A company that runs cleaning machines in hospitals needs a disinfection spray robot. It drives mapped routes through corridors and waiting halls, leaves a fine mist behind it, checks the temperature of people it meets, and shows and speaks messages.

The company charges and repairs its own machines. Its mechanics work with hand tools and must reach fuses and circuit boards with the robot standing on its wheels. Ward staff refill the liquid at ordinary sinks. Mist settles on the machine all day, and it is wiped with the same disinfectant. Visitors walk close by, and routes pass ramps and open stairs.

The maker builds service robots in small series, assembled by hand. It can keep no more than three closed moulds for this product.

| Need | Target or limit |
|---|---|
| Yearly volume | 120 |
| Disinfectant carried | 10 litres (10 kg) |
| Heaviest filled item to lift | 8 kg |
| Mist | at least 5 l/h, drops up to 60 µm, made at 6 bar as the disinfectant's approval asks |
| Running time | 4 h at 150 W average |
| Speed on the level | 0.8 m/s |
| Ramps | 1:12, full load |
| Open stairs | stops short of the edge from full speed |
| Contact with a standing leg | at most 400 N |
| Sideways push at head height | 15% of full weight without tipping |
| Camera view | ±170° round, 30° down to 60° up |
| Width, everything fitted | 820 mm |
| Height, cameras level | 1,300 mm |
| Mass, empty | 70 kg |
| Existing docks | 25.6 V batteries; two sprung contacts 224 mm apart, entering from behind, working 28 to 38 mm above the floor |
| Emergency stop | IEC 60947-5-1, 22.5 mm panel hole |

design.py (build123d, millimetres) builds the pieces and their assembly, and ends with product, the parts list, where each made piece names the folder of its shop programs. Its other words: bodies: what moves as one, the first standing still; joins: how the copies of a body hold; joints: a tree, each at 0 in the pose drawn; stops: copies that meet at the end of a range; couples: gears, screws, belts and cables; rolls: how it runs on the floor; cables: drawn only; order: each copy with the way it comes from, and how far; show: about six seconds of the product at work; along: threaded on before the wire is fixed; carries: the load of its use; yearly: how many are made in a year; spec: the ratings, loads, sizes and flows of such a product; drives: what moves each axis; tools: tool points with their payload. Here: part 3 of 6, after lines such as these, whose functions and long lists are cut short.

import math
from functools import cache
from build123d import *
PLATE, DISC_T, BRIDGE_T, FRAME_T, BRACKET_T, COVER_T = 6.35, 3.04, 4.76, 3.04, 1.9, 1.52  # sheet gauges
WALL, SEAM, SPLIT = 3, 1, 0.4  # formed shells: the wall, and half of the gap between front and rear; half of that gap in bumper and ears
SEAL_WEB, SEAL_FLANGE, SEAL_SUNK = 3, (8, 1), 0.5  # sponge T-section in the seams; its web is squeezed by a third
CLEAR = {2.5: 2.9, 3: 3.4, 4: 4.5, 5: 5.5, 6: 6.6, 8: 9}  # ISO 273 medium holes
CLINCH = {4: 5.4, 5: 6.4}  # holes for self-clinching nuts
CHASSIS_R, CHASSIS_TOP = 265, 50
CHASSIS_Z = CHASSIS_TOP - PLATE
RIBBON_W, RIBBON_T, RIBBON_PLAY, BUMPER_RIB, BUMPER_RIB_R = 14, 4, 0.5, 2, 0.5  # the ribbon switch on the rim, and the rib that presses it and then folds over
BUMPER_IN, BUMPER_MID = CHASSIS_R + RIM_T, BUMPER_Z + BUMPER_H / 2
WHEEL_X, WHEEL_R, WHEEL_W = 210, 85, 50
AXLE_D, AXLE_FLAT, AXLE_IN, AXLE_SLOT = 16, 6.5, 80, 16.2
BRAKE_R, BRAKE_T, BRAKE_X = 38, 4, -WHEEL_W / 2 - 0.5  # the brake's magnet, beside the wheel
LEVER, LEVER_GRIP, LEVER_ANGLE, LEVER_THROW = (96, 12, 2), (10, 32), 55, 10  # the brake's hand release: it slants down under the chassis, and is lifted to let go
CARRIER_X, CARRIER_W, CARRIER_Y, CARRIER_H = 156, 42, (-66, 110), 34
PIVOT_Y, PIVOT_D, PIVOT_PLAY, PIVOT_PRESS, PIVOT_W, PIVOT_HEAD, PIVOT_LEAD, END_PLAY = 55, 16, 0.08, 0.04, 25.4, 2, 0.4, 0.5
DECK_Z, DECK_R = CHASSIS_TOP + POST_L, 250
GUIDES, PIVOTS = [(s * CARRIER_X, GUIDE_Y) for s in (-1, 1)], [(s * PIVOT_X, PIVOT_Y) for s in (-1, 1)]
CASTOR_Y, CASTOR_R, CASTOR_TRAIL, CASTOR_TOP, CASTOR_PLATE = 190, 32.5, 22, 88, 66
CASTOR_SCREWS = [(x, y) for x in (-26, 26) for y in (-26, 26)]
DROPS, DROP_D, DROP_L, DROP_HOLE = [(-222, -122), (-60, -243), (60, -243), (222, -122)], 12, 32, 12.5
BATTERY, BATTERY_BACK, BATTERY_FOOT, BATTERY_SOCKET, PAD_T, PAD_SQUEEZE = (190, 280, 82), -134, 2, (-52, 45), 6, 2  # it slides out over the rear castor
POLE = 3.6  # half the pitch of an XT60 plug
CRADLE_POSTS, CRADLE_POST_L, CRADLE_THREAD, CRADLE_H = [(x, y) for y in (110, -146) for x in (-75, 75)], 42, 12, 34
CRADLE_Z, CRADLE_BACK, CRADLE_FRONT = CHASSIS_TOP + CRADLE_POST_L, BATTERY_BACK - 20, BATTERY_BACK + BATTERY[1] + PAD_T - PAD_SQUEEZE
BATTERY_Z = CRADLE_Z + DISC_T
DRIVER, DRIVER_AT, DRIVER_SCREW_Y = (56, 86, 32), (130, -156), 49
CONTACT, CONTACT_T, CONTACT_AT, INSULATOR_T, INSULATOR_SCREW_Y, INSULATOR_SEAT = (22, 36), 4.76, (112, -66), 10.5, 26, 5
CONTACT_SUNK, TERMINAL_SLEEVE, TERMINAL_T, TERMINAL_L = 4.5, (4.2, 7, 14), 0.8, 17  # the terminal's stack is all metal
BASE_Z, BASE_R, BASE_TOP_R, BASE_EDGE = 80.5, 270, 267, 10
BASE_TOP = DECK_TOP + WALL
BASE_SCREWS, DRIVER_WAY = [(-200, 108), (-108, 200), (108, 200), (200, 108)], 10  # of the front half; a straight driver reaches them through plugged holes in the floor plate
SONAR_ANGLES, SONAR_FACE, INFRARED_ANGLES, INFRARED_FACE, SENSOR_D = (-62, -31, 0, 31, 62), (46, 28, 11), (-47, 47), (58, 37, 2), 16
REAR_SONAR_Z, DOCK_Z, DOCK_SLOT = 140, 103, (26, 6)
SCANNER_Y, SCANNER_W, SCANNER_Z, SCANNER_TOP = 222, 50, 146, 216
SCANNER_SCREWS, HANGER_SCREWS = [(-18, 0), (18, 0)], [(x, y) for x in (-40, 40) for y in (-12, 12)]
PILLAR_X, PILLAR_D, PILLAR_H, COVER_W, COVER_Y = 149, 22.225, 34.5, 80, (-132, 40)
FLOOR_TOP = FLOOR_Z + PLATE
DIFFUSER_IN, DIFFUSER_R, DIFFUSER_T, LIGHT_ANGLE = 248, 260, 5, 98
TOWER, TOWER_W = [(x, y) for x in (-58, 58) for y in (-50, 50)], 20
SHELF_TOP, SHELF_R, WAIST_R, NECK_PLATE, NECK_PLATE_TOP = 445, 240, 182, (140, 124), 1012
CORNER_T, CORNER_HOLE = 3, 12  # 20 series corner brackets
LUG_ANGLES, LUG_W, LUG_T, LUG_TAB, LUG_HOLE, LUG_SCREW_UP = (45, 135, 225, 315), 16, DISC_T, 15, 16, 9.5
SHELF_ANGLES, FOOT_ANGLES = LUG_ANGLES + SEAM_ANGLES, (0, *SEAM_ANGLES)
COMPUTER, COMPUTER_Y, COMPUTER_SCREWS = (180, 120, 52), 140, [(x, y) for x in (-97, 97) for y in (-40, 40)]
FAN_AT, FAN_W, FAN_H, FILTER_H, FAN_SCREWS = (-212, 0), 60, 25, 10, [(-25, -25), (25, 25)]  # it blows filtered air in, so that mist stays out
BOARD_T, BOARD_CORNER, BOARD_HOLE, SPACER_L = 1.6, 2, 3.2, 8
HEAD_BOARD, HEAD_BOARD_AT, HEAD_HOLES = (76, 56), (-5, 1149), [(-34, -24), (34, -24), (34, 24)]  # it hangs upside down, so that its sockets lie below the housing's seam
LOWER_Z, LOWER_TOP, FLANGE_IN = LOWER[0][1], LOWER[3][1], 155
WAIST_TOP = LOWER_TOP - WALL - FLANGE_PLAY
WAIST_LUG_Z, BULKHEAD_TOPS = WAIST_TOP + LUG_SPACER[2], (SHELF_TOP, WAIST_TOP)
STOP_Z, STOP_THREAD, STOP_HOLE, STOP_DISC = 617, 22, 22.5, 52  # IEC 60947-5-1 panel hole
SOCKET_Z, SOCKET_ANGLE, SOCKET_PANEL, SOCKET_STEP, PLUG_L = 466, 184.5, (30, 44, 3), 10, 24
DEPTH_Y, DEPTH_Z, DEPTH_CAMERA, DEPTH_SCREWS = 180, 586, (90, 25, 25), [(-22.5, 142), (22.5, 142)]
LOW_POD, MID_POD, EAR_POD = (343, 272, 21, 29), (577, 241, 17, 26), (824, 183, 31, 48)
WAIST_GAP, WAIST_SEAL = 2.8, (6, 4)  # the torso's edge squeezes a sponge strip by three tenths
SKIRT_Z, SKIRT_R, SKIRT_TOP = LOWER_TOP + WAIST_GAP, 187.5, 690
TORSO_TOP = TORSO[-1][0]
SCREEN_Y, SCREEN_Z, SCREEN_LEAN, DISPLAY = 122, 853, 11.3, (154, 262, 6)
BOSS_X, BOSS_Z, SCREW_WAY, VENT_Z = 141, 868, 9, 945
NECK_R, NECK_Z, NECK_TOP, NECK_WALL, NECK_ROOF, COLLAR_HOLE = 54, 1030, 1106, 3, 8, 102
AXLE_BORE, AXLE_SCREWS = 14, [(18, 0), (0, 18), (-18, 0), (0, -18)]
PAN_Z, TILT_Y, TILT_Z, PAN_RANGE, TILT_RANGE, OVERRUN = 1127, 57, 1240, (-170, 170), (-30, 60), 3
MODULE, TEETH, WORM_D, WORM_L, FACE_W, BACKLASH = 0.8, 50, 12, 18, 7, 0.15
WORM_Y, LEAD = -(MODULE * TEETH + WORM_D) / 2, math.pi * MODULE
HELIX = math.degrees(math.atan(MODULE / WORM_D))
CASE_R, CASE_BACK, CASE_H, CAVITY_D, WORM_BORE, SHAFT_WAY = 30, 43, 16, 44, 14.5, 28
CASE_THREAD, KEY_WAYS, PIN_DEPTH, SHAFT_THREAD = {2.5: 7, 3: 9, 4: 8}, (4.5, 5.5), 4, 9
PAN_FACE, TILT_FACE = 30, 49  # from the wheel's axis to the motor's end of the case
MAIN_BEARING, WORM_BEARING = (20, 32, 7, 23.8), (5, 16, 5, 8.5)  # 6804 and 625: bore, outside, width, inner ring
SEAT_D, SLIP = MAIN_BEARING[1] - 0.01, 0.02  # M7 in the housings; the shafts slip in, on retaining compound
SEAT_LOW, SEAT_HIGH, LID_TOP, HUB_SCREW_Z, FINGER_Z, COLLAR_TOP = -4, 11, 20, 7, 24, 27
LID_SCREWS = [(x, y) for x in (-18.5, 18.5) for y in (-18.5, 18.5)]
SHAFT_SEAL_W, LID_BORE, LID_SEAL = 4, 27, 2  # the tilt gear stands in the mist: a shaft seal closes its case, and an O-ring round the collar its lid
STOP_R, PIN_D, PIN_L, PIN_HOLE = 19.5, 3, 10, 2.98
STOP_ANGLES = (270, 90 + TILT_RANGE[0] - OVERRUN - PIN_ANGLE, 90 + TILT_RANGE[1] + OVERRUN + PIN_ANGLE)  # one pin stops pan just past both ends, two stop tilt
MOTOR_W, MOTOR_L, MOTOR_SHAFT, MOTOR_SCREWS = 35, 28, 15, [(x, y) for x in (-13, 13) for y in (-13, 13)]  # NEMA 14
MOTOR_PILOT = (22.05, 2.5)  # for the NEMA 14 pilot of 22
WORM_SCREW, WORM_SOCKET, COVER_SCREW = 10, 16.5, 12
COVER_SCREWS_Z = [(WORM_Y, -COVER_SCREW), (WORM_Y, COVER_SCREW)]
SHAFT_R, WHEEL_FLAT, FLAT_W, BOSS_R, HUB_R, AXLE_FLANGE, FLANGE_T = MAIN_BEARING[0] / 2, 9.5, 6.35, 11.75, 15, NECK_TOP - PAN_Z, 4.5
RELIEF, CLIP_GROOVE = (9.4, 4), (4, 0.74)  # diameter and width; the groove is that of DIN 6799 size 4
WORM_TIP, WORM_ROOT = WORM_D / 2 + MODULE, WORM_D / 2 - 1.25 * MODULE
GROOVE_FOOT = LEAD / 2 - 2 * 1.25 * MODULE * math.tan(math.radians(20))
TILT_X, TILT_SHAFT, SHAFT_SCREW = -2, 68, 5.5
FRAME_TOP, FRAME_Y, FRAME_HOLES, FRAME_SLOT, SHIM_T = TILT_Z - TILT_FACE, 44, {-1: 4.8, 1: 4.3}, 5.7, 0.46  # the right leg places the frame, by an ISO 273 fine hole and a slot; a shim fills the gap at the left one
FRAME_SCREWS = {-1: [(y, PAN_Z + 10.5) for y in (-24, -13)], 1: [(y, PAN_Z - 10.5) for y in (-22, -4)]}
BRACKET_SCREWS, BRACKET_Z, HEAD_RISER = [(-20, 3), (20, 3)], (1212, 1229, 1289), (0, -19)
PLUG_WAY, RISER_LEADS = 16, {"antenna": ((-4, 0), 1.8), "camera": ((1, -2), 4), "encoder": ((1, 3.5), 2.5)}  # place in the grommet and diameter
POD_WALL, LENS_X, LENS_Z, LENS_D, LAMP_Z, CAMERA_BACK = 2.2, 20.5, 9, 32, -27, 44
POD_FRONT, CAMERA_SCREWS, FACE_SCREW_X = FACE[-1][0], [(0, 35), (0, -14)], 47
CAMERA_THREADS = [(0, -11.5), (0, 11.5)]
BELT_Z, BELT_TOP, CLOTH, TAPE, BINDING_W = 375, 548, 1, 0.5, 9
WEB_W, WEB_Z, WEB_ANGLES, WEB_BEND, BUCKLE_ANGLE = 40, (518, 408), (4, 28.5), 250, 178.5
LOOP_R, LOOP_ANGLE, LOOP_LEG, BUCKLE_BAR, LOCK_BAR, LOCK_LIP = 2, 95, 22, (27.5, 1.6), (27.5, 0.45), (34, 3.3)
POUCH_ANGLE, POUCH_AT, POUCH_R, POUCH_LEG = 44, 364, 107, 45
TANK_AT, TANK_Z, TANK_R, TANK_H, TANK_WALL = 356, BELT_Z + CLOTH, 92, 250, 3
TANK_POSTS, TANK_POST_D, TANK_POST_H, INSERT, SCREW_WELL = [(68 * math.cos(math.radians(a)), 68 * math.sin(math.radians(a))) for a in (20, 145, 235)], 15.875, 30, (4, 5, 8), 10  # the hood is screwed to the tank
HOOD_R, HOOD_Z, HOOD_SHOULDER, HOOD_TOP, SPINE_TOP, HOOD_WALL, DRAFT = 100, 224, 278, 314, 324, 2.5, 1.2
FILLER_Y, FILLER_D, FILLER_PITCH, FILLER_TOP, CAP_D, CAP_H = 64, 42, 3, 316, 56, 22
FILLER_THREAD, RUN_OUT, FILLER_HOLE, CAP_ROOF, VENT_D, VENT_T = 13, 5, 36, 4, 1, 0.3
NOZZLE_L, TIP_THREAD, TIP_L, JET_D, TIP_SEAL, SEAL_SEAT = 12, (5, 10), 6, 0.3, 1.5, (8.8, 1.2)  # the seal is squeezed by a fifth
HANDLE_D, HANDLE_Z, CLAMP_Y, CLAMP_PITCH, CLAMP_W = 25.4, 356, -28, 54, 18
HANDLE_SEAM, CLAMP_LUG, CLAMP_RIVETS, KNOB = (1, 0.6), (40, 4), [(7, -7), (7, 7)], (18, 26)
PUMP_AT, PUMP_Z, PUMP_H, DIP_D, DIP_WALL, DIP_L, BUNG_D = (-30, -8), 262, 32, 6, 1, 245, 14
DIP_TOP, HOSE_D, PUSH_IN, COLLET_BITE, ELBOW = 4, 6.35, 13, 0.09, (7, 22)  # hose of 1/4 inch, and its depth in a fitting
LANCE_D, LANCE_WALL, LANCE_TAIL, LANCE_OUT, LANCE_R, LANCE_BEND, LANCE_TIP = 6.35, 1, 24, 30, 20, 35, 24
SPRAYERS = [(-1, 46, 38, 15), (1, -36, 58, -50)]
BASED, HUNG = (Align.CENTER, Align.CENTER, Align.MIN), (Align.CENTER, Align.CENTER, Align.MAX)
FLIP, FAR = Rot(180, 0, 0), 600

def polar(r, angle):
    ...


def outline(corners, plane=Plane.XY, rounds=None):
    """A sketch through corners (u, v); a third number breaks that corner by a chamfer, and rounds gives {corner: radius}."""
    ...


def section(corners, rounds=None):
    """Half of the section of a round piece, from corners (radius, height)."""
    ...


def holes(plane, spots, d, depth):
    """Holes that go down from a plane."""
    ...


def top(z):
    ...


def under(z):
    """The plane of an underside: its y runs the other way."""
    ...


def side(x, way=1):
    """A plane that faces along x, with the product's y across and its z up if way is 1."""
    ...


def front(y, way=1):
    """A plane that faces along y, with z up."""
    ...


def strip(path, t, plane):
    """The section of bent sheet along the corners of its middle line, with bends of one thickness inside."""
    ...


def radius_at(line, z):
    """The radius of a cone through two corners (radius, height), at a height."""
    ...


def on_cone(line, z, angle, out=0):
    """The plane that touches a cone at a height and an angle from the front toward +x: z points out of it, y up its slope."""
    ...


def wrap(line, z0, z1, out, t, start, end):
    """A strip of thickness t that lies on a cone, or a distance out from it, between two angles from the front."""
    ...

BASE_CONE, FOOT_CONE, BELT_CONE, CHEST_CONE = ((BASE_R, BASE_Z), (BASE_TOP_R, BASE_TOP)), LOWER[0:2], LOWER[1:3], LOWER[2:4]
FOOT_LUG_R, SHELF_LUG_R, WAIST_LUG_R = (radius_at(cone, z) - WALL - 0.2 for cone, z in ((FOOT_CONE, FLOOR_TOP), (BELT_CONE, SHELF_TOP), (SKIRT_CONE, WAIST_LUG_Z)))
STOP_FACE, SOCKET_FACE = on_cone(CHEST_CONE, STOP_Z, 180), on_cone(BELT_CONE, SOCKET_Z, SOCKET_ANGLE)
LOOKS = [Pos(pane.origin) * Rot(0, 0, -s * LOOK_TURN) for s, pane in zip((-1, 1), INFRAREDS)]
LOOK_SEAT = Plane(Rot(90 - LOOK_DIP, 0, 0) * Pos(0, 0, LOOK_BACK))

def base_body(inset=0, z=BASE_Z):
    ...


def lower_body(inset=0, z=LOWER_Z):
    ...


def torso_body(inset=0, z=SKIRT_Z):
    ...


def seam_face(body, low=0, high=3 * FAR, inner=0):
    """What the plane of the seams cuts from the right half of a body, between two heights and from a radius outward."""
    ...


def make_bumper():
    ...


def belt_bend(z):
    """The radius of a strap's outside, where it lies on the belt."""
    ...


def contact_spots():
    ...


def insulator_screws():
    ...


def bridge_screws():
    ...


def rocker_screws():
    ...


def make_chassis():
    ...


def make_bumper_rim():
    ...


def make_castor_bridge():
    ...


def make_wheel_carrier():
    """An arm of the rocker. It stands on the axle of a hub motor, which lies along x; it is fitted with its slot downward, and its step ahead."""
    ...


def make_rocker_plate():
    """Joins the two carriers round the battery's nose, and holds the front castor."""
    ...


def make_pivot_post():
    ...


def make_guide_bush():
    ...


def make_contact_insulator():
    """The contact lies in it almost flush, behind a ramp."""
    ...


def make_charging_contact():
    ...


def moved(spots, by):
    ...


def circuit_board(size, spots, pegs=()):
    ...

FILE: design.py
def make_head_board():
    return circuit_board(HEAD_BOARD, HEAD_HOLES)


# ---------------------------------------------------------------- Pan and tilt gears


def case_outline(face):
    """A plain block for pan; for tilt, rounded where the camera swings past it."""
    with BuildSketch(top(-CASE_H)) as plan:
        if face == PAN_FACE:
            add(outline([(-CASE_R, -CASE_BACK), (face, -CASE_BACK), (face, CASE_R), (-CASE_R, CASE_R)], rounds={0: 8, 2: 4, 3: 4}))
        else:
            heel = (face - 6, 2 * WORM_Y + CASE_BACK)
            touch = polar(CASE_R, math.degrees(math.atan2(heel[1], heel[0]) + math.acos(CASE_R / math.hypot(*heel))))
            add(outline([(-CASE_R, -CASE_BACK), (face, -CASE_BACK), (face, heel[1]), heel, touch, (-CASE_R, 0)], rounds={0: 8, 3: 7}))
            Circle(CASE_R)
    return plan.sketch


def frame_threads(way):
    return [(-y, way * (z - PAN_Z)) for y, z in FRAME_SCREWS[-way]]


def gear_case(face, motor):
    with BuildPart() as case:
        extrude(case_outline(face), 2 * CASE_H)
        holes(top(CASE_H), [(0, 0)], CAVITY_D, CASE_H - SEAT_LOW)
        holes(top(SEAT_LOW), [(0, 0)], SEAT_D, MAIN_BEARING[2])
        holes(top(SEAT_LOW), [(0, 0)], SHAFT_WAY, CASE_H)
        holes(top(CASE_H), LID_SCREWS, 3, CASE_THREAD[3])
        holes(side(face), [(WORM_Y, 0)], WORM_BORE, face + CASE_R)
        holes(side(-CASE_R, -1), [(WORM_Y, 0)], WORM_BEARING[1], WORM_BEARING[2])
        holes(side(-CASE_R, -1), COVER_SCREWS_Z, 2.5, CASE_THREAD[2.5])
        holes(side(face), moved(MOTOR_SCREWS, (WORM_Y, 0)), 3, CASE_THREAD[3])
        holes(front(-CASE_BACK, -1), [(motor - WORM_SCREW, 0)], KEY_WAYS[0], CASE_BACK + WORM_Y)  # ways for the keys
        holes(front(CASE_R), [(0, HUB_SCREW_Z)], KEY_WAYS[1], CASE_R - 20)
        if face == PAN_FACE:
            holes(side(face), [(WORM_Y, 0)], *MOTOR_PILOT)
            for s in (-1, 1):
                holes(side(s * CASE_R, s), frame_threads(s), 4, CASE_THREAD[4])
    return case.part


def make_pan_gear_case():
    return gear_case(PAN_FACE, PAN_FACE)


def make_tilt_gear_case():
    return gear_case(TILT_FACE, TILT_FACE + FRAME_T)


def make_gear_lid():
    seat, spigot, floor = SEAT_D / 2, CAVITY_D / 2 - 0.02, SEAT_HIGH + MAIN_BEARING[2]
    with BuildPart() as lid:
        revolve(section([(seat, SEAT_HIGH, 0.4), (spigot, SEAT_HIGH, 0.5), (spigot, CASE_H), (CASE_R, CASE_H), (CASE_R, LID_TOP, 0.5), (LID_BORE / 2, LID_TOP, 0.3), (LID_BORE / 2, floor), (seat, floor)]))
        holes(top(LID_TOP), LID_SCREWS, CLEAR[3], LID_TOP - CASE_H)
        holes(top(LID_TOP), [polar(STOP_R, a) for a in STOP_ANGLES], PIN_HOLE, PIN_DEPTH)
    return lid.part


def wheel_teeth(z):
    """The involute outline at a height; the teeth turn with the helix."""
    pitch, alpha = MODULE * TEETH / 2, math.radians(20)
    involute = lambda a: math.tan(a) - a
    half = lambda r: math.degrees((LEAD / 2 - BACKLASH) / (2 * pitch) + involute(alpha) - involute(math.acos(pitch * math.cos(alpha) / r)))
    radii, twist = (pitch - 1.25 * MODULE, pitch, pitch + MODULE), math.degrees(z * math.tan(math.radians(HELIX)) / pitch)
    flanks = [[Vector(*polar(r, twist + 360 * k / TEETH + s * half(r)), z) for r in radii[::-s]] for k in range(TEETH) for s in (-1, 1)]
    return Wire([edge for flank, after in zip(flanks, [*flanks[1:], flanks[0]]) for edge in (Edge.make_three_point_arc(*flank), Edge.make_line(flank[-1], after[0]))])


def make_worm_wheel():
    low, high = SEAT_LOW, SEAT_HIGH - 0.1
    with BuildPart() as wheel:
        add(Solid.make_loft([wheel_teeth(-FACE_W / 2), wheel_teeth(FACE_W / 2)], ruled=True))
        revolve(section([(0, low), (BOSS_R, low), (BOSS_R, -FACE_W / 2), (HUB_R, -FACE_W / 2), (HUB_R, high - 0.5), (BOSS_R, high - 0.5), (BOSS_R, high), (0, high)]))
        revolve(section([(0, low), (SHAFT_R + 0.4, low), (SHAFT_R, low + 0.4), (SHAFT_R, high - 0.4), (SHAFT_R + 0.4, high), (0, high)]), mode=Mode.SUBTRACT)
        holes(side(HUB_R), [(0, HUB_SCREW_Z)], 4, HUB_R / 2)
    return wheel.part


def worm_outline(motor):
    """Along the worm from its far end toward the motor: clip groove, journal, shoulder, thread, relief and hub."""
    end, seat, r = -CASE_R - 2.5, -CASE_R + WORM_BEARING[2], (WORM_BEARING[0] - SLIP) / 2
    return [(0, end), (r, end, 0.4), (r, -CASE_R - CLIP_GROOVE[1]), (CLIP_GROOVE[0] / 2, -CASE_R - CLIP_GROOVE[1]), (CLIP_GROOVE[0] / 2, -CASE_R), (r, -CASE_R), (r, seat),
            (4, seat), (4, -WORM_L / 2), (WORM_TIP, -WORM_L / 2), (WORM_TIP, WORM_L / 2), (RELIEF[0] / 2, WORM_L / 2), (RELIEF[0] / 2, WORM_L / 2 + RELIEF[1]), (WORM_D / 2, WORM_L / 2 + RELIEF[1]),
            (WORM_D / 2, motor - 4, 0.4), (2.5, motor - 4, 0.3), (2.5, motor - WORM_SOCKET), (0, motor - WORM_SOCKET)]


def worm(motor):
    flank = (WORM_TIP + 0.1 - WORM_ROOT) * math.tan(math.radians(20))
    groove = [(WORM_ROOT, -GROOVE_FOOT / 2), (WORM_TIP + 0.1, -GROOVE_FOOT / 2 - flank), (WORM_TIP + 0.1, GROOVE_FOOT / 2 + flank), (WORM_ROOT, GROOVE_FOOT / 2)]
    turn = Solid.sweep(section(groove).face(), Wire([Edge.make_helix(LEAD, LEAD, WORM_D / 2)]), is_frenet=True)
    with BuildPart() as screw:
        revolve(section(worm_outline(motor)))
        for k in range(-5, 4):
            add(Pos(0, 0, (k + 0.5) * LEAD) * turn, mode=Mode.SUBTRACT, clean=False)
        holes(side(WORM_D / 2), [(0, motor - WORM_SCREW)], 3, WORM_D / 2)
    return screw.part


def make_pan_worm():
    return worm(PAN_FACE)


def make_tilt_worm():
    return worm(TILT_FACE + FRAME_T)


def cover_plate(t, bore=0):
    with BuildPart() as cover:
        with BuildSketch():
            RectangleRounded(18, 2 * CASE_H - 1, 3)
        extrude(amount=t)
        if bore:
            holes(top(t), [(0, 0)], bore, t)
        holes(top(t), [(0, -COVER_SCREW), (0, COVER_SCREW)], CLEAR[2.5], t)
    return cover.part


def make_bearing_cover():
    return cover_plate(DISC_T, 12)


def make_bearing_cap():
    return cover_plate(COVER_T)


SHAFT_FLATS = [Plane((0, SHAFT_R, HUB_SCREW_Z), (0, 0, 1), (0, 1, 0)), Plane((SHAFT_R, 0, FINGER_Z), (0, 0, 1), (1, 0, 0))]


def shaft_flats():
    """For the set screws of the wheel and of the collar."""
    with Locations(*SHAFT_FLATS):
        Box(FLAT_W, 2 * SHAFT_R, SHAFT_R - WHEEL_FLAT, align=HUNG, mode=Mode.SUBTRACT)


def make_pan_axle():
    """It stands still on the neck, and the head's cables rise through it."""
    r, z, seat, high = SHAFT_R - SLIP / 2, AXLE_FLANGE, SEAT_LOW - MAIN_BEARING[2], COLLAR_TOP + 4
    with BuildPart() as axle:
        revolve(section([(AXLE_BORE / 2, z - 4, 1), (11.97, z - 4, 0.5), (11.97, z), (23, z), (23, z + FLANGE_T, 0.5), (BOSS_R, z + FLANGE_T), (BOSS_R, seat), (r, seat), (r, high, 0.5), (AXLE_BORE / 2, high, 1)]))
        holes(top(z + FLANGE_T), AXLE_SCREWS, 4, FLANGE_T)
        shaft_flats()
    return axle.part


def make_tilt_shaft():
    r, low, high = SHAFT_R - SLIP / 2, -TILT_SHAFT / 2 - TILT_X, TILT_SHAFT / 2 - TILT_X
    with BuildPart() as shaft:
        revolve(section([(0, low), (r, low, 0.5), (r, high, 0.5), (0, high)]))
        for plane in (top(high), under(low)):
            holes(plane, [(0, -SHAFT_SCREW), (0, SHAFT_SCREW)], 3, SHAFT_THREAD)
        shaft_flats()
    return shaft.part


def make_stop_collar():
    """Its pin meets the stop pins in the lid, and passes under the home switch."""
    low = SEAT_HIGH + MAIN_BEARING[2]
    with BuildPart() as collar:
        revolve(section([(SHAFT_R, low, 0.4), (BOSS_R, low), (BOSS_R, LID_TOP + 0.5), (HUB_R, LID_TOP + 0.5), (HUB_R, COLLAR_TOP, 0.3), (SHAFT_R, COLLAR_TOP, 0.4)]))
        holes(front(HUB_R), [(0, FINGER_Z)], PIN_HOLE, HUB_R / 2)
        holes(side(HUB_R), [(0, FINGER_Z)], 3, HUB_R / 2)
    return collar.part


def head_board_spots():
    return moved([(-u, -v) for u, v in HEAD_HOLES], HEAD_BOARD_AT)


def make_frame_shim():
    (y0, z), (y1, _) = FRAME_SCREWS[-1]
    with BuildPart() as shim:
        with BuildSketch(side(-CASE_R, -1)), Locations(((y0 + y1) / 2, -z)):
            RectangleRounded(y1 - y0 + 14, 11, 2)
        extrude(amount=SHIM_T)
        holes(side(-CASE_R), FRAME_SCREWS[-1], FRAME_HOLES[-1], SHIM_T)
    return shim.part

def make_head_frame():
    t, y1 = FRAME_T, FRAME_Y
    x, (short, low), z = CASE_R + t / 2, (FRAME_SCREWS[s][0][1] - 6 for s in (-1, 1)), FRAME_TOP - t / 2
    motor = (TILT_X, TILT_Y + WORM_Y)
    with BuildPart() as frame:
        extrude(strip([(-x - SHIM_T, short), (-x - SHIM_T, z), (x, z), (x, low)], t, Plane.XZ), y1, both=True)
        with BuildSketch(top(FRAME_TOP)):  # the nose under the tilt gear
            with Locations((motor[0], y1)):
                RectangleRounded(38, 12, 3)
        extrude(amount=-t)
        with BuildSketch(side(0)):
            with Locations((y1, low)):
                RectangleRounded(2 * (y1 - 4), 2 * (PAN_Z + 21 - low), 4)
            with Locations((-7, 1174)):
                RectangleRounded(48, 15, 4)
        extrude(amount=2 * CASE_R, both=True, mode=Mode.SUBTRACT)
        holes(side(-CASE_R - SHIM_T), FRAME_SCREWS[-1], FRAME_HOLES[-1], t)
        holes(side(CASE_R + t), FRAME_SCREWS[1][:1], FRAME_HOLES[1], t)
        with BuildSketch(side(CASE_R + t)), Locations(FRAME_SCREWS[1][1]):
            SlotOverall(FRAME_SLOT, FRAME_HOLES[1])
        extrude(amount=-t, mode=Mode.SUBTRACT)
        holes(side(CASE_R + t), head_board_spots(), 3, t)
        holes(top(FRAME_TOP), [motor], 22.1, t)
        holes(top(FRAME_TOP), moved(MOTOR_SCREWS, motor), CLEAR[3], t)
        holes(top(FRAME_TOP), [HEAD_RISER], PLUG_WAY, t)
        holes(top(FRAME_TOP), BRACKET_SCREWS, 3, t)
    return frame.part


def camera_screws():
    return [spot for x in (-LENS_X, LENS_X) for spot in moved(CAMERA_THREADS, (x, LENS_Z))]


def make_camera_plate():
    with BuildPart() as plate:
        with BuildSketch(front(CAMERA_BACK)):
            with Locations((0, LENS_Z)):
                RectangleRounded(2 * LENS_X + 28, 31, 10)
            with Locations((0, (CAMERA_SCREWS[0][1] + CAMERA_SCREWS[1][1]) / 2)):
                SlotCenterToCenter(CAMERA_SCREWS[0][1] - CAMERA_SCREWS[1][1], 11, rotation=90)
        extrude(amount=-COVER_T)
        holes(front(CAMERA_BACK), [(-LENS_X, LENS_Z), (LENS_X, LENS_Z)], 16, COVER_T)
        holes(front(CAMERA_BACK), CAMERA_SCREWS, 3.2, COVER_T)
        holes(front(CAMERA_BACK), camera_screws(), CLEAR[2.5], COVER_T)
    return plate.part


# ---------------------------------------------------------------- Standard parts

KEY = {2.5: 2, 3: 2.5, 4: 3, 5: 4, 6: 5, 8: 6}


def turned(corners, rounds=None):
    with BuildPart() as piece:
        revolve(section(corners, rounds))
    return piece.part


def socket_screw(corners, key, depth, rounds=None):
    with BuildPart() as screw:
        revolve(section(corners, rounds))
        with BuildSketch(top(corners[-1][1])):
            RegularPolygon(key / 2, 6, major_radius=False)
        extrude(amount=-depth, mode=Mode.SUBTRACT)
    return screw.part


@cache
def cap_screw(d, length):
    """ISO 4762."""
    head = {2.5: 4.5, 3: 5.5, 4: 7, 5: 8.5, 6: 10, 8: 13}[d] / 2
    return socket_screw([(0, -length), (d / 2, -length, d / 10), (d / 2, 0), (head, 0), (head, d, d / 12), (0, d)], KEY[d], 0.55 * d)


@cache
def button_screw(d, length):
    """ISO 7380."""
    head, key = {2.5: (4.7, 1.5), 3: (5.7, 2), 4: (7.6, 2.5), 5: (9.5, 3), 6: (10.5, 4)}[d]
    return socket_screw([(0, -length), (d / 2, -length, d / 10), (d / 2, 0), (head / 2, 0), (head / 2, 0.08 * d), (0.45 * head, 0.22 * d), (0.42 * d, 0.55 * d), (0, 0.55 * d)], key, 0.35 * d)


@cache
def flat_screw(d, length):
    """ISO 10642."""
    return socket_screw([(0, -length), (d / 2, -length, d / 10), (d / 2, -0.62 * d), (1.12 * d, 0), (0, 0)], {3: 2, 4: 2.5, 5: 3, 6: 4}[d], 0.4 * d)


@cache
def set_screw(d, length):
    """ISO 4026."""
    return socket_screw([(0, -length), (d / 2, -length, 0.12 * d), (d / 2, 0), (0, 0)], d / 2, 0.39 * d)


@cache
def tapping_screw(d, length):
    with BuildPart() as screw:
        revolve(section([(0, -length), (0.1 * d, -length), (d / 2, 0.8 * d - length), (d / 2, 0), (0.95 * d, 0), (0.95 * d, 0.45 * d), (0.62 * d, 0.83 * d), (0, 0.83 * d)]))
        with Locations((0, 0, 0.83 * d)), PolarLocations(0, 2, angular_range=180):
            Box(d, 0.22 * d, 0.4 * d, align=HUNG, mode=Mode.SUBTRACT)
    return screw.part


def hex_nut(d, flats, high):
    with BuildPart() as nut:
        with BuildSketch():
            RegularPolygon(flats / 2, 6, major_radius=False)
        extrude(amount=high)
        holes(top(high), [(0, 0)], d, high)
    return nut.part


def make_lock_nut():
    """ISO 10511 M4."""
    with BuildPart() as nut:
        add(hex_nut(4, 7, 3.2))
        revolve(section([(2, 3.2), (3.3, 3.2), (3.3, 5, 0.5), (2, 5)]))
    return nut.part


def clinch_nut(d):
    r = {4: 3.95, 5: 4.35}[d]
    return turned([(d / 2, -0.9), (CLINCH[d] / 2, -0.9), (CLINCH[d] / 2, 0), (r, 0), (r, 2), (d / 2, 2)])


def edging(d, t):
    """Rubber round the edge of a hole, in a plate whose top is z = 0."""
    r = d / 2
    return turned([(r - 1, -t - 1, 0.5), (r + 1.5, -t - 1), (r + 1.5, -t), (r, -t), (r, 0), (r + 1.5, 0), (r + 1.5, 1), (r - 1, 1, 0.5)])


def lead_bush(d, t):
    """It is pushed into a hole from above, and ends flush with the plate's underside."""
    r = d / 2
    return turned([(r - 1, -t), (r + 0.02, -t, 0.4), (r + 0.02, 0), (r + 1.5, 0), (r + 1.5, 1), (r - 1, 1, 0.5)])


def sleeve(bore, outside, high):
    return turned([(bore / 2, 0), (outside / 2, 0), (outside / 2, high), (bore / 2, high)])


def bearing_rings(size):
    bore, outside, wide, inner = size
    return sleeve(bore, inner, wide), sleeve(inner + 0.5, outside, wide)


def make_insert():
    d, outside, long = INSERT
    return turned([(d / 2, -long), (outside / 2, -long), (outside / 2, 0), (d / 2, 0)])


def make_e_clip():
    """DIN 6799, size 4."""
    with BuildPart() as clip:
        add(sleeve(4, 9, 0.7))
        Box(6, 3.4, 2, align=(Align.MIN, Align.CENTER, Align.CENTER), mode=Mode.SUBTRACT)
    return clip.part


def seam_seal(body, web, flanges, inner):
    """Sponge T-section in a side seam. The web runs between two heights; the flange lies inside the shells, and is cut away where something else does."""
    wide, t = SEAL_FLANGE
    with BuildPart() as seal:
        for outer, (low, high), thick in ((SEAL_SUNK, web, SEAL_WEB), *((WALL + 0.1, span, wide) for span in flanges)):
            stop = WALL + 0.1 + t * (thick == wide)
            extrude(seam_face(body(outer), low, high, inner) - seam_face(body(stop)), thick / 2, (0, 1, 0), both=True)
    return seal.part


def make_base_seal():
    return seam_seal(base_body, (BASE_Z + 1, BASE_TOP), [(BASE_Z + 1, DECK_Z)], PILLAR_X + COVER_W / 2)


def make_body_seal():
    return seam_seal(lower_body, (LOWER_Z + 1, LOWER_TOP), [(FLOOR_TOP + 1, WAIST_TOP - 6)], FLANGE_IN)


def make_torso_seal():
    return seam_seal(torso_body, (SKIRT_Z + 0.5, TORSO_TOP), [(SKIRT_Z + 2, BOSS_Z - 11), (BOSS_Z + 11, TORSO_TOP)], COLLAR_HOLE / 2)


def make_waist_seal():
    """Half a ring, on the flange of a lower shell."""
    wide, high = WAIST_SEAL
    r = SKIRT_R - 0.5 - wide
    return wrap(((r, 0), (r, 1)), 0, high, 0, wide, -90, 90)


def make_shaft_seal():
    """Its rim is tight in the case, and its lip on the shaft."""
    r, lip, w = SHAFT_WAY / 2 + 0.04, SHAFT_R - 0.15, SHAFT_SEAL_W
    return turned([(SHAFT_R + 0.3, 0), (r, 0), (r, w, 0.4), (r - 1.2, w), (r - 1.2, 1.5), (SHAFT_R + 1.5, 1.5), (SHAFT_R + 1.5, w - 0.4), (SHAFT_R + 0.4, w - 0.4), (lip, w - 1.2)])


def make_way_plug():
    r = DRIVER_WAY / 2
    return turned([(0, -5), (r + 0.15, -5, 0.5), (r + 0.15, 0), (r + 2, 0), (r + 2, 2, 0.5), (0, 2)])


def split_grommet(t, ways):
    """It closes a hole that a plug has passed, and grips the leads: (place, diameter)."""
    with BuildPart() as grommet:
        add(turned([(0, -t - 1), (PLUG_WAY / 2 + 0.8, -t - 1, 0.4), (PLUG_WAY / 2 + 0.8, -t), (PLUG_WAY / 2, -t), (PLUG_WAY / 2, 0), (PLUG_WAY / 2 + 1.5, 0), (PLUG_WAY / 2 + 1.5, 1, 0.4), (0, 1)]))
        for spot, d in ways:
            holes(top(1), [spot], d, t + 2)
    return grommet.part


def key_plug(d):
    return turned([(0, -4), (d / 2 + 0.15, -4, 0.5), (d / 2 + 0.15, 0), (0, 0)])


def make_spacer():
    """Hexagon spacer with an M3 stud and an M3 socket."""
    with BuildPart() as post:
        with BuildSketch():
            RegularPolygon(2.75, 6, major_radius=False)
        extrude(amount=SPACER_L)
        Cylinder(1.5, 5, align=HUNG)
        holes(top(SPACER_L), [(0, 0)], 3, 6)
    return post.part


def make_corner_bracket():
    """20 series: its upright lies against the post at x = 0."""
    with BuildPart() as corner:
        extrude(outline([(0, 0), (20, 0), (20, CORNER_T), (CORNER_T, 20), (0, 20)], Plane.XZ), 9, both=True)
        with Locations((CORNER_T, 0, CORNER_T)):
            Box(20, 13, 20, align=(Align.MIN, Align.CENTER, Align.MIN), mode=Mode.SUBTRACT)
        holes(top(CORNER_T), [(CORNER_HOLE, 0)], CLEAR[5], CORNER_T)
        holes(side(CORNER_T), [(0, CORNER_HOLE)], CLEAR[5], CORNER_T)
    return corner.part


def make_slot_nut():
    with BuildPart() as nut:
        extrude(outline([(-4.8, 0), (-4.8, -1.6), (-3, -3.4), (3, -3.4), (4.8, -1.6), (4.8, 0)], Plane.YZ), 5, both=True)
        holes(top(0), [(0, 0)], 5, 4)
    return nut.part


# ---------------------------------------------------------------- Bought units


def block(size, r=2, z=0):
    with BuildPart() as box:
        with BuildSketch(top(z)):
            RectangleRounded(size[0], size[1], r)
        extrude(amount=size[2])
    return box.part


def lever_outline(angles, play):
    """The brake's lever at one or more angles from +z, with its eye round the axle."""
    long, wide, _ = LEVER
    with BuildSketch(side(BRAKE_X - BRAKE_T / 2)) as arm:
        Circle(AXLE_D - 2 + play)
        with Locations(*(Rot(0, 0, a) * Pos(0, long / 2) for a in angles)):
            SlotCenterToCenter(long, wide + play, rotation=90)
        Circle(AXLE_D / 2 + 0.04 - play, mode=Mode.SUBTRACT)
    return arm.sketch


def make_brake_lever():
    with BuildPart() as lever:
        extrude(lever_outline([0], 0), LEVER[2] / 2, both=True)
        with Locations(side(BRAKE_X - BRAKE_T / 2)), Locations((0, LEVER[0])):
            Cylinder(LEVER_GRIP[0] / 2, LEVER_GRIP[1], align=BASED)
    return lever.part


def make_hub_stator():
    """The axle points to -x, and its lead leaves through it. The brake's magnet stands beside the wheel, with a slot for its lever."""
    r = AXLE_D / 2 - 0.01
    with BuildPart() as stator:
        revolve(outline([(-AXLE_IN, 0), (-AXLE_IN, r, 0.8), (BRAKE_X - BRAKE_T, r), (BRAKE_X - BRAKE_T, BRAKE_R, 0.5), (BRAKE_X, BRAKE_R), (BRAKE_X, r), (-17, r), (-17, 56), (17, 56), (17, r), (22, r), (22, 0)]), Axis.X)
        extrude(lever_outline([LEVER_ANGLE, LEVER_ANGLE + LEVER_THROW], 0.05), LEVER[2] / 2 + 0.05, both=True, mode=Mode.SUBTRACT)
        with Locations((-AXLE_IN, 0, AXLE_FLAT)):
            Box(48, AXLE_D, 4, align=(Align.MIN, Align.CENTER, Align.MIN), mode=Mode.SUBTRACT)
    return stator.part


def make_hub_rotor():
    w, r = WHEEL_W / 2, AXLE_D / 2 + 0.04
    with BuildPart() as rotor:
        revolve(outline([(-w, r), (-w, 70, 1.5), (w, 70, 1.5), (w, 0), (22.2, 0), (22.2, r), (17.2, r), (17.2, 56.6), (-17.2, 56.6), (-17.2, r)]), Axis.X)
    return rotor.part


def make_tyre():
    w = WHEEL_W / 2 - 1
    with BuildPart() as rubber:
        revolve(outline([(-w, 70), (-w, WHEEL_R), (w, WHEEL_R), (w, 70)], rounds={1: 11, 2: 11}), Axis.X)
    return rubber.part


def make_castor_plate():
    with BuildPart() as plate:
        add(block((CASTOR_PLATE, CASTOR_PLATE, 2.5), 5, CASTOR_TOP - 2.5))
        add(turned([(0, CASTOR_TOP - 15), (9, CASTOR_TOP - 15), (9, CASTOR_TOP - 12.1), (5, CASTOR_TOP - 12.1), (5, CASTOR_TOP - 6), (23, CASTOR_TOP - 6), (23, CASTOR_TOP - 2.5), (0, CASTOR_TOP - 2.5)]))
        holes(top(CASTOR_TOP), CASTOR_SCREWS, CLEAR[5], 3)
    return plate.part


def make_castor_fork():
    high = CASTOR_TOP - 12
    with BuildPart() as fork:
        add(turned([(5.05, high), (24, high), (24, CASTOR_TOP - 6.1), (5.05, CASTOR_TOP - 6.1)]))
        cheek = [(16, high), (-18, high), (-CASTOR_TRAIL - 11, CASTOR_R - 9), (-CASTOR_TRAIL + 7, CASTOR_R - 9)]
        for s in (-1, 1):
            extrude(outline(cheek, side(s * 14.5), {2: 7, 3: 7}), 1.25, both=True)
        revolve(outline([(-21, 0), (-21, 6), (-15.75, 6), (-15.75, 4), (15.75, 4), (15.75, 6), (21, 6), (21, 0)], Plane((0, -CASTOR_TRAIL, CASTOR_R))), Axis((0, -CASTOR_TRAIL, CASTOR_R), (1, 0, 0)))
    return fork.part


def make_castor_wheel():
    with BuildPart() as wheel:
        revolve(outline([(-13.1, 4.04), (-13.1, 9), (-12, 9), (-12, CASTOR_R), (12, CASTOR_R), (12, 9), (13.1, 9), (13.1, 4.04)], rounds={3: 6, 4: 6}), Axis.X)
    return wheel.part


def finned_case(size, ears, screws):
    """A metal case with cooling fins, on a base plate with holes for M4."""
    with BuildPart() as case:
        add(block(size, 4))
        add(block((*ears, 2), 4))
        with Locations((0, -size[1] / 8, size[2])), GridLocations(8, 0, int(size[0] // 8) - 1, 1):
            Box(4, size[1] / 2, 5, align=HUNG, mode=Mode.SUBTRACT)
        holes(top(2), screws, CLEAR[4], 2)
    return case.part


def footed_case(size, screw):
    """A closed case on a foot with two holes for M4."""
    with BuildPart() as case:
        add(block(size, 3))
        add(block((*(2 * reach + 12 if reach else 24 for reach in screw), 2), 3))
        holes(top(2), [screw, (-screw[0], -screw[1])], CLEAR[4], 2)
    return case.part


def make_air_filter():
    with BuildPart() as cassette:
        add(block((FAN_W, FAN_W, FILTER_H), 4))
        holes(top(FILTER_H), [(0, 0)], FAN_W - 3, 2)
        holes(top(FILTER_H), FAN_SCREWS, CLEAR[4], FILTER_H)
    return cassette.part


def make_drop_sensor():
    """It looks along its axis, toward -z; its head lies against the chassis or a bracket."""
    return turned([(0, -8), (8.5, -8, 2), (8.5, 0), (DROP_D / 2, 0), (DROP_D / 2, 16), (5, 16), (5, DROP_L), (0, DROP_L)])


def make_scanner():
    w = SCANNER_W / 2
    with BuildPart() as unit:
        add(block((SCANNER_W, SCANNER_W, DECK_Z - SCANNER_Z - 1), 5))
        add(turned([(0, 30), (w, 30), (w, BASE_TOP - SCANNER_Z + 5), (w - 3, BASE_TOP - SCANNER_Z + 7), (w - 5, SCANNER_TOP - SCANNER_Z, 1.5), (0, SCANNER_TOP - SCANNER_Z)]))
        holes(under(0), SCANNER_SCREWS, 3, 6)
    return unit.part


def band_sensor(face):
    """A sensor with a flat face outside the shell and a stem through it."""
    with BuildPart() as sensor:
        add(block((*face[:2], 1.6), face[2]))
        Cylinder(SENSOR_D / 2 - 0.05, 15, align=HUNG)
    return sensor.part


def panel_unit(d, proud, stem, deep):
    r = stem / 2
    return turned([(0, -deep), (r, -deep), (r, 0), (d / 2, 0), (d / 2, proud, 0.6), (d / 2 - 3, proud), (d / 2 - 3, proud - 0.6), (0, proud - 0.6)])


def pod_unit(d, deep):
    return turned([(0, -deep), (d / 2, -deep), (d / 2, 1.2, 0.8), (d / 2 - 3, 1.2), (d / 2 - 3.6, 0), (0, 0)])


def make_dock_receiver():
    with BuildPart() as receiver:
        add(block((34, 16, 10), 2, -13.8))
        with BuildSketch():
            SlotOverall(DOCK_SLOT[0] - 0.8, DOCK_SLOT[1] - 0.8)
        extrude(amount=-5)
    return receiver.part


def make_stop_button():
    r = STOP_THREAD / 2
    return turned([(0, -38), (r - 1, -38), (r - 1, -14), (r, -14), (r, 0), (14, 0), (14, 5), (10, 5), (10, 11), (16, 11), (16, 21), (0, 23)], {10: 4})


def make_display():
    with BuildPart() as screen:
        add(block(DISPLAY, 2.5, -DISPLAY[2]))
        add(block((110, 90, 14), 3, -DISPLAY[2] - 14))
    return screen.part


def make_depth_camera():
    with BuildPart() as camera:
        with BuildSketch(front(0)):
            SlotOverall(*DEPTH_CAMERA[:2])
        extrude(amount=DEPTH_CAMERA[2])
        holes(front(DEPTH_CAMERA[2]), [(x, 0) for x in (-30, -10, 14, 30)], 9, 1)
        holes(front(0, -1), [(x, 0) for x, _ in DEPTH_SCREWS], 3, 5)
    return camera.part


def make_fan():
    with BuildPart() as unit:
        add(block((FAN_W, FAN_W, FAN_H), 4))
        holes(top(FAN_H), [(0, 0)], FAN_W - 3, FAN_H)
        Cylinder(13, FAN_H - 2, align=BASED)
        with PolarLocations(0, 2, 45, 180):
            Box(FAN_W, 3, 3, align=BASED)
        holes(top(FAN_H), FAN_SCREWS, CLEAR[4], FAN_H)
    return unit.part


def make_motor_stator():
    """NEMA 14: its face lies on z = 0 and its shaft points to +z."""
    with BuildPart() as stator:
        Box(MOTOR_W, MOTOR_W, MOTOR_L, align=HUNG)
        chamfer(stator.edges().filter_by(Axis.Z), 2.5)
        Cylinder(11, 2, align=BASED)
        revolve(section([(0, 3 - MOTOR_L), (10.2, 3 - MOTOR_L), (10.2, -3), (2.53, -3), (2.53, 2), (0, 2)]), mode=Mode.SUBTRACT)
        holes(top(0), MOTOR_SCREWS, 3.2, MOTOR_L)
    return stator.part


def make_motor_rotor():
    with BuildPart() as rotor:
        revolve(section([(0, 3.1 - MOTOR_L), (10, 3.1 - MOTOR_L), (10, -3.1), (2.495, -3.1), (2.495, MOTOR_SHAFT, 0.3), (0, MOTOR_SHAFT)]))
        with Locations((2, 0, 4)):
            Box(2, 6, MOTOR_SHAFT, align=(Align.MIN, Align.CENTER, Align.MIN), mode=Mode.SUBTRACT)
    return rotor.part


def make_encoder_head():
    with BuildPart() as head:
        add(wrap(((22.5, 0), (22.5, 1)), LID_TOP, LID_TOP + 2, 0, 7.5, -56, 56))
        extrude(outline([(22.5, LID_TOP + 1), (28.5, LID_TOP + 1), (28.5, 32), (15.6, 32), (15.6, COLLAR_TOP), (22.5, COLLAR_TOP)], side(0)), 8, both=True)
        holes(top(LID_TOP + 2), LID_SCREWS, 3.2, 2)
    return head.part


def camera(lens):
    """Its back is screwed to the camera plate, and its shoulder stands just behind the face."""
    r, long = LENS_D / 2, POD_FRONT - CAMERA_BACK
    with BuildPart() as unit:
        revolve(section([(0, 0), (r - 2, 0), (r - 2, long - 10), (r + 2, long - 10), (r + 2, long - 6.4), (r, long - 6.4), (r, long - 0.5), (r - 1.5, long - 0.5), (lens / 2 + 2, long - 4), (lens / 2, long - 4),
                         (lens / 3, long - 2.6), (0, long - 2)]))
        holes(under(0), CAMERA_THREADS, 2.5, 6)
    return unit.part


def make_led():
    with BuildPart() as lamp:
        revolve(section([(0, 0), (2.9, 0), (2.9, 1), (2.5, 1), (2.5, 8.6), (0, 8.6)], {4: 2.4}))
        Box(3, 0.5, 4, align=HUNG)
    return lamp.part


def make_buckle():
    """A side-release buckle for webbing of 40; toward +x, a lip pinches the strap's free end."""
    with BuildPart() as clasp:
        add(Pos(3, 0, 0) * block((68, WEB_W + 6, 12), 5, -3))
        with Locations((0, 0, -WEB_BEND)):
            Cylinder(WEB_BEND, 60, rotation=(90, 0, 0), mode=Mode.SUBTRACT)
        with Locations((6, -WEB_W / 2 - 2, 0), (6, WEB_W / 2 + 2, 0)):
            Box(18, 7, 30, mode=Mode.SUBTRACT)
        with Locations((-33, 0, 0), (33, 0, 0)):
            Box(20, WEB_W + 1, 30, mode=Mode.SUBTRACT)
        with Locations(*((x, 0, z) for x, z in ((-BUCKLE_BAR[0], BUCKLE_BAR[1]), LOCK_BAR))):
            Cylinder(LOOP_R - 0.05, WEB_W + 2, rotation=(90, 0, 0))
        with Locations((LOCK_LIP[0], 0, LOCK_LIP[1])):
            Cylinder(1.5, WEB_W + 2, rotation=(90, 0, 0))
    return clasp.part


def make_pump():
    """Its inlet points down from the origin and its outlet to -x."""
    with BuildPart() as unit:
        add(block((36, 38, PUMP_H), 4))
        revolve(outline([(18, 0), (18, 15), (78, 15, 2), (78, 0)], top(16)), Axis((0, 0, 16), (1, 0, 0)))
        with Locations((48, 0, PUMP_H)):
            Box(16, 60, 4, align=HUNG)
        holes(top(PUMP_H), [(48, -24), (48, 24)], 3.9, 4)
        Cylinder(6, 8, align=HUNG)
        holes(under(-8), [(0, 0)], DIP_D - COLLET_BITE, 8 + DIP_TOP)
        holes(side(-18, -1), [(0, -8)], 6, 8)
    return unit.part


def make_valve():
    with BuildPart() as unit:
        revolve(outline([(-10, 0), (-10, 3.02), (-20, 3.02), (-20, 7), (-42, 7), (-42, 6), (-54, 6), (-54, HOSE_D / 2), (PUSH_IN - 54, HOSE_D / 2), (PUSH_IN - 54, 0)], top(8)), Axis((0, 0, 8), (1, 0, 0)))
        with Locations((-31, 0, 8)):
            Cylinder(10, 24, align=BASED)
    return unit.part


def make_rocker_switch():
    with BuildPart() as switch:
        Box(19, 12.7, 11, align=HUNG)
        Box(7.8, 4.8, 17.1, align=HUNG)
        Box(21, 15, 2, align=BASED)
        extrude(outline([(-8.3, 2), (8.3, 2), (8.3, 5.1), (-8.3, 3)], Plane.XZ), 5, both=True)
    return switch.part


def make_thumb_screw():
    return turned([(0, -45), (2.5, -45, 0.5), (2.5, 0), (5, 0), (5, 6.5), (10, 6.5), (10, 11.5, 0.6), (0, 11.5)])


def make_thumb_nut():
    r, long = KNOB[0] / 2, KNOB[1]
    return turned([(2.5, 0), (r, 0, 3), (r, long, 1), (0, long), (0, 16), (2.5, 16)])


def dowel(d, length):
    """ISO 2338."""
    return turned([(0, 0), (d / 2, 0, d / 12), (d / 2, length, d / 12), (0, length)])


def make_battery():
    """Its back, with handle, socket and slotted foot, lies on y = 0."""
    with BuildPart() as pack:
        add(Pos(0, BATTERY[1] / 2) * block(BATTERY, 6))
        with BuildSketch():
            RectangleRounded(BATTERY[0] - 16, 2 * (BATTERY_BACK - CRADLE_BACK), 4)
            with Locations(*moved(CRADLE_POSTS[2:], (0, -BATTERY_BACK))):
                SlotCenterToCenter(2.5, CLEAR[5], rotation=90, mode=Mode.SUBTRACT)
        extrude(amount=BATTERY_FOOT)
        with BuildSketch(top(55)):
            RectangleRounded(76, 56, 10)
            RectangleRounded(64, 44, 4, mode=Mode.SUBTRACT)
        extrude(amount=12)
        with BuildSketch(front(0, -1)), Locations(BATTERY_SOCKET):
            RectangleRounded(15.6, 8, 1)
        extrude(amount=-8, mode=Mode.SUBTRACT)
    return pack.part


def make_battery_plug():
    with BuildPart() as plug:
        add(block((15.64, 8.04, 22), 1, -8))
        holes(top(14), [(-POLE, 0), (POLE, 0)], 5.5, 22)
    return plug.part


def make_ring_terminal():
    """Its barrel points to +y."""
    with BuildPart() as terminal:
        Cylinder(4.75, TERMINAL_T, align=BASED)
        Box(4, 10, TERMINAL_T, align=(Align.CENTER, Align.MIN, Align.MIN))
        with Locations(Plane((0, TERMINAL_L, 2.5), z_dir=(0, 1, 0))):
            Cylinder(2.4, 9, align=HUNG)
        holes(top(TERMINAL_T), [(0, 0)], 4.3, TERMINAL_T)
    return terminal.part


def make_motor_driver():
    return finned_case(DRIVER, (DRIVER[0], 2 * DRIVER_SCREW_Y + 12), [(0, -DRIVER_SCREW_Y), (0, DRIVER_SCREW_Y)])


def make_computer():
    return finned_case(COMPUTER, (COMPUTER[0] + 28, COMPUTER[1] - 20), COMPUTER_SCREWS)


def make_bumper_switch():
    return wrap(((BUMPER_IN, 0), (BUMPER_IN, 1)), BUMPER_MID - RIBBON_W / 2, BUMPER_MID + RIBBON_W / 2, 0, RIBBON_T, -86, 86)


def make_light_strip():
    return wrap(((DIFFUSER_IN - 12, 0), (DIFFUSER_IN - 12, 1)), 0, 2, 0, 10, -LIGHT_ANGLE, LIGHT_ANGLE)


def make_jack():
    """A barrel socket, 5.5 x 2.1."""
    return turned([(0, -13), (3.25, -13), (3.25, -8), (4, -8), (4, 0), (5, 0), (5, 2), (2.75, 2), (2.75, -7.5), (0, -7.5)])


def make_plug():
    return turned([(0, -7), (2.77, -7), (2.77, 2), (6.5, 2), (6.5, 16, 1), (4, 16), (3, PLUG_L), (0, PLUG_L)])


def make_bung():
    """It is squeezed by 15% between tube and hole, and its bead lies under the tank's wall."""
    r = BUNG_D / 2
    return turned([(DIP_D / 2 - 0.2, -7), (r - 0.5, -7), (r + 1, -TANK_WALL - 1), (r + 0.5, -TANK_WALL), (r + 0.5, 0), (10, 0), (10, 3), (DIP_D / 2 - 0.2, 3)])


def make_hose_elbow():
    """The lance ends at z = 0, and the hose leaves toward -y."""
    branch = Plane((0, -ELBOW[1], -ELBOW[0]), z_dir=(0, -1, 0))
    with BuildPart() as elbow:
        revolve(section([(0, -2 * ELBOW[0]), (6.5, -2 * ELBOW[0], 2), (6.5, PUSH_IN, 1), (0, PUSH_IN)]))
        with Locations(branch):
            Cylinder(6, ELBOW[1], align=HUNG)
        holes(top(PUSH_IN), [(0, 0)], LANCE_D - COLLET_BITE, PUSH_IN)
        holes(top(0), [(0, 0)], 4, ELBOW[0] + 2.5)
        holes(branch, [(0, 0)], HOSE_D, PUSH_IN)
        holes(branch, [(0, 0)], 3.8, ELBOW[1])
    return elbow.part


def make_misting_tip():
    d, long = TIP_THREAD
    with BuildPart() as tip:
        revolve(section([(1.5, -long), (d / 2, -long, 0.5), (d / 2, 0), (5.5, 0), (5.5, TIP_L, 1.5), (JET_D / 2, TIP_L), (JET_D / 2, TIP_L - 0.5), (1.5, TIP_L - 2)]))
    return tip.part


def make_tip_seal():
    return Torus((TIP_THREAD[0] + TIP_SEAL) / 2, TIP_SEAL / 2)


def make_strainer():
    return turned([(0, -14), (6, -14, 1), (6, 8, 1), (DIP_D / 2 - 0.05, 8), (DIP_D / 2 - 0.05, 0), (2, 0), (2, -12), (0, -12)])


def make_grommet():
    return turned([(1.7, -HOOD_WALL - 1.5), (4.6, -HOOD_WALL - 1.5, 0.5), (4.6, -HOOD_WALL), (4, -HOOD_WALL), (4, 0), (5.5, 0), (5.5, 2), (1.7, 3)])


# ---------------------------------------------------------------- Places


def on(plane, spots):
    return [plane.location * Pos(*spot) for spot in spots]


def below(z, spots):
    """Screws that go in from underneath."""
    return [Pos(*spot, z) * FLIP for spot in spots]


HERE, ABOUT = Location(), Rot(0, 0, 180)
WHEELS = [Pos(-WHEEL_X, 0, WHEEL_R) * ABOUT, Pos(WHEEL_X, 0, WHEEL_R)]
STATORS = [place * FLIP for place in WHEELS]
CARRIERS = [Pos(s * CARRIER_X, 0, WHEEL_R) * FLIP for s in (-1, 1)]
OUTWARD = [Pos(0, PIVOT_Y, WHEEL_R) * Rot(0, s * 90, 0) for s in (-1, 1)]  # along the rocker's pivot
CASTORS = [Pos(0, s * CASTOR_Y, 0) for s in (1, -1)]
CONTACT_Z = CHASSIS_Z - INSULATOR_T + CONTACT_SUNK - CONTACT_T
TERMINALS = [Pos(x, y, CONTACT_Z + CONTACT_T + TERMINAL_SLEEVE[2]) * Rot(0, 0, -math.copysign(14, x)) for x, y in contact_spots()]
BATTERY_PLUG = front(BATTERY_BACK, -1).location * Pos(BATTERY_SOCKET[0], BATTERY_Z + BATTERY_SOCKET[1])
DROP_SEATS = on(top(CHASSIS_Z), DROPS) + [place * LOOK_SEAT.location for place in LOOKS]
BOARD_Z = FLOOR_TOP + SPACER_L
CORNERS = [Pos(x, y, z) * Rot(0, 0, 0 if x > 0 else 180) * Pos(TOWER_W / 2, 0, 0) for z in (SHELF_TOP, WAIST_TOP) for x, y in TOWER]
ON_FLOOR, ON_SHELF, ON_WAIST = ([Rot(0, 0, -a) * Pos(0, r, z) for a in angles]
                                for r, z, angles in ((FOOT_LUG_R, FLOOR_TOP, FOOT_ANGLES), (SHELF_LUG_R, SHELF_TOP, SHELF_ANGLES), (WAIST_LUG_R, WAIST_LUG_Z, LUG_ANGLES)))
REAR_SONAR, DOCK_FACE = on_cone(BASE_CONE, REAR_SONAR_Z, 180), Plane((0, -radius_at(BASE_CONE, DOCK_Z), DOCK_Z), (1, 0, 0), (0, -1, 0))
POD_FACES = [Plane((s * pod[1], 0, pod[0]), z_dir=(s, 0, 0)) for pod in (LOW_POD, MID_POD, EAR_POD) for s in (-1, 1)]
JACKS = on(SOCKET_FACE.offset(SOCKET_PANEL[2]), [(0, SOCKET_STEP), (0, -SOCKET_STEP)])
GEARS = [Pos(0, 0, PAN_Z) * ABOUT, Plane((TILT_X, TILT_Y, TILT_Z), (0, 0, -1), (1, 0, 0)).location]
MOTOR_FACES = (PAN_FACE, TILT_FACE + FRAME_T)
WORMS = [gear * Plane((0, WORM_Y, 0), (0, -1, 0), (1, 0, 0)).location for gear in GEARS]
MOTORS = [place * Pos(0, 0, face) * FLIP for place, face in zip(WORMS, MOTOR_FACES)]
COVERS = [gear * side(-CASE_R, -1).location * Pos(WORM_Y, 0) for gear in GEARS]
HEAD_BOARD_FACE = side(CASE_R + FRAME_T + SPACER_L).location * Pos(*HEAD_BOARD_AT) * ABOUT
TILT = Pos(0, TILT_Y, TILT_Z)
FORWARD, SIDEWAYS = Rot(-90, 0, 0), Rot(0, 90, 0)
BUCKLES = [on_cone(BELT_CONE, z, BUCKLE_ANGLE, 2 * CLOTH).location for z in WEB_Z]
LOCKS = [place * Pos(LOCK_BAR[0], 0, LOCK_BAR[1]) * Rot(0, math.degrees(LOCK_BAR[0] / belt_bend(z)), 0) for place, z in zip(BUCKLES, WEB_Z)]

POUCHES = [Rot(0, 0, 180 + s * POUCH_ANGLE) * Pos(0, POUCH_AT, 0) for s in (-1, 1)]
TANKS = [Pos(*polar(TANK_AT, -90 + s * POUCH_ANGLE), TANK_Z) * Rot(0, 0, turn) for s, turn, _, _ in SPRAYERS]
PUMPS = [tank * Pos(*PUMP_AT, PUMP_Z) for tank in TANKS]
CLAMPS = [tank * Pos(0, CLAMP_Y, HANDLE_Z + CLAMP_PITCH / 2) for tank in TANKS]
WANDS = [clamp * Pos(0, tail, CLAMP_PITCH / 2) * Rot(90, 0, 0) * Rot(0, 0, roll) for clamp, (_, _, tail, roll) in zip(CLAMPS, SPRAYERS)]
ELBOWS = [wand * Pos(0, 0, -LANCE_TAIL) * Rot(0, 0, -roll) for wand, (*_, roll) in zip(WANDS, SPRAYERS)]
CAP_Z = FILLER_TOP + 1.6 - CAP_H + CAP_ROOF  # the gasket is squeezed by a fifth

if __name__ == "__main__":
    main_inner, main_outer = bearing_rings(MAIN_BEARING)
    worm_inner, worm_outer = bearing_rings(WORM_BEARING)
    main_seats = [gear * Pos(0, 0, z) for gear in GEARS for z in (SEAT_LOW - MAIN_BEARING[2], SEAT_HIGH)]

    def at(places, piece):
        return [place * piece for place in places]

    assembly = Compound(children=[
        Pos(0, 0, CHASSIS_Z) * make_chassis(),  # Chassis-1
        *at([HERE, ABOUT], make_bumper_rim()),  # Bumper rim
        *at([HERE, ABOUT], make_bumper_switch()),  # Bumper switch
        *at([HERE, ABOUT], make_bumper()),  # Bumper
        *at(on(top(CHASSIS_Z), contact_spots()), make_contact_insulator()),  # Contact insulator
        *at(on(top(CONTACT_Z), contact_spots()), make_charging_contact()),  # Charging contact
        *at(below(CONTACT_Z, contact_spots()), flat_screw(4, 25)),  # Terminal screw
        *at(on(top(CONTACT_Z + CONTACT_T), contact_spots()), sleeve(*TERMINAL_SLEEVE)),  # Terminal sleeve
        *at(TERMINALS, make_ring_terminal()),  # Ring terminal
        *at([place * Pos(0, 0, TERMINAL_T) for place in TERMINALS], make_lock_nut()),  # Terminal nut
        *at(below(CHASSIS_Z - INSULATOR_SEAT, insulator_screws()), button_screw(4, 12)),  # Insulator screw
        CASTORS[1] * Pos(0, 0, CHASSIS_TOP) * make_castor_bridge(),  # Castor bridge-1
        *at(CASTORS, make_castor_plate()),  # Castor plate
        *at(CASTORS, make_castor_fork()),  # Castor fork
        *at([place * Pos(0, -CASTOR_TRAIL, CASTOR_R) for place in CASTORS], make_castor_wheel()),  # Castor wheel
        *at([place * spot for place in CASTORS for spot in below(CASTOR_TOP - 2.5, CASTOR_SCREWS)], button_screw(5, 8)),  # Castor screw
        *at(on(top(CHASSIS_TOP + BRIDGE_T), bridge_screws()), cap_screw(6, 12)),  # Bridge screw
        *at(CARRIERS, make_wheel_carrier()),  # Wheel carrier
        *at([place * Pos(0, 0, CARRIER_X - CARRIER_W / 2) * FLIP for place in OUTWARD], make_guide_bush()),  # Guide bush
        Pos(0, 0, CASTOR_TOP) * make_rocker_plate(),  # Rocker plate-1
        *at(on(top(CASTOR_TOP + PLATE), rocker_screws()), cap_screw(6, 20)),  # Rocker screw
        *at([Pos(*spot, CHASSIS_TOP) * Rot(0, 0, turn) for spot, turn in zip(PIVOTS, (180, 0))], make_pivot_post()),  # Pivot post
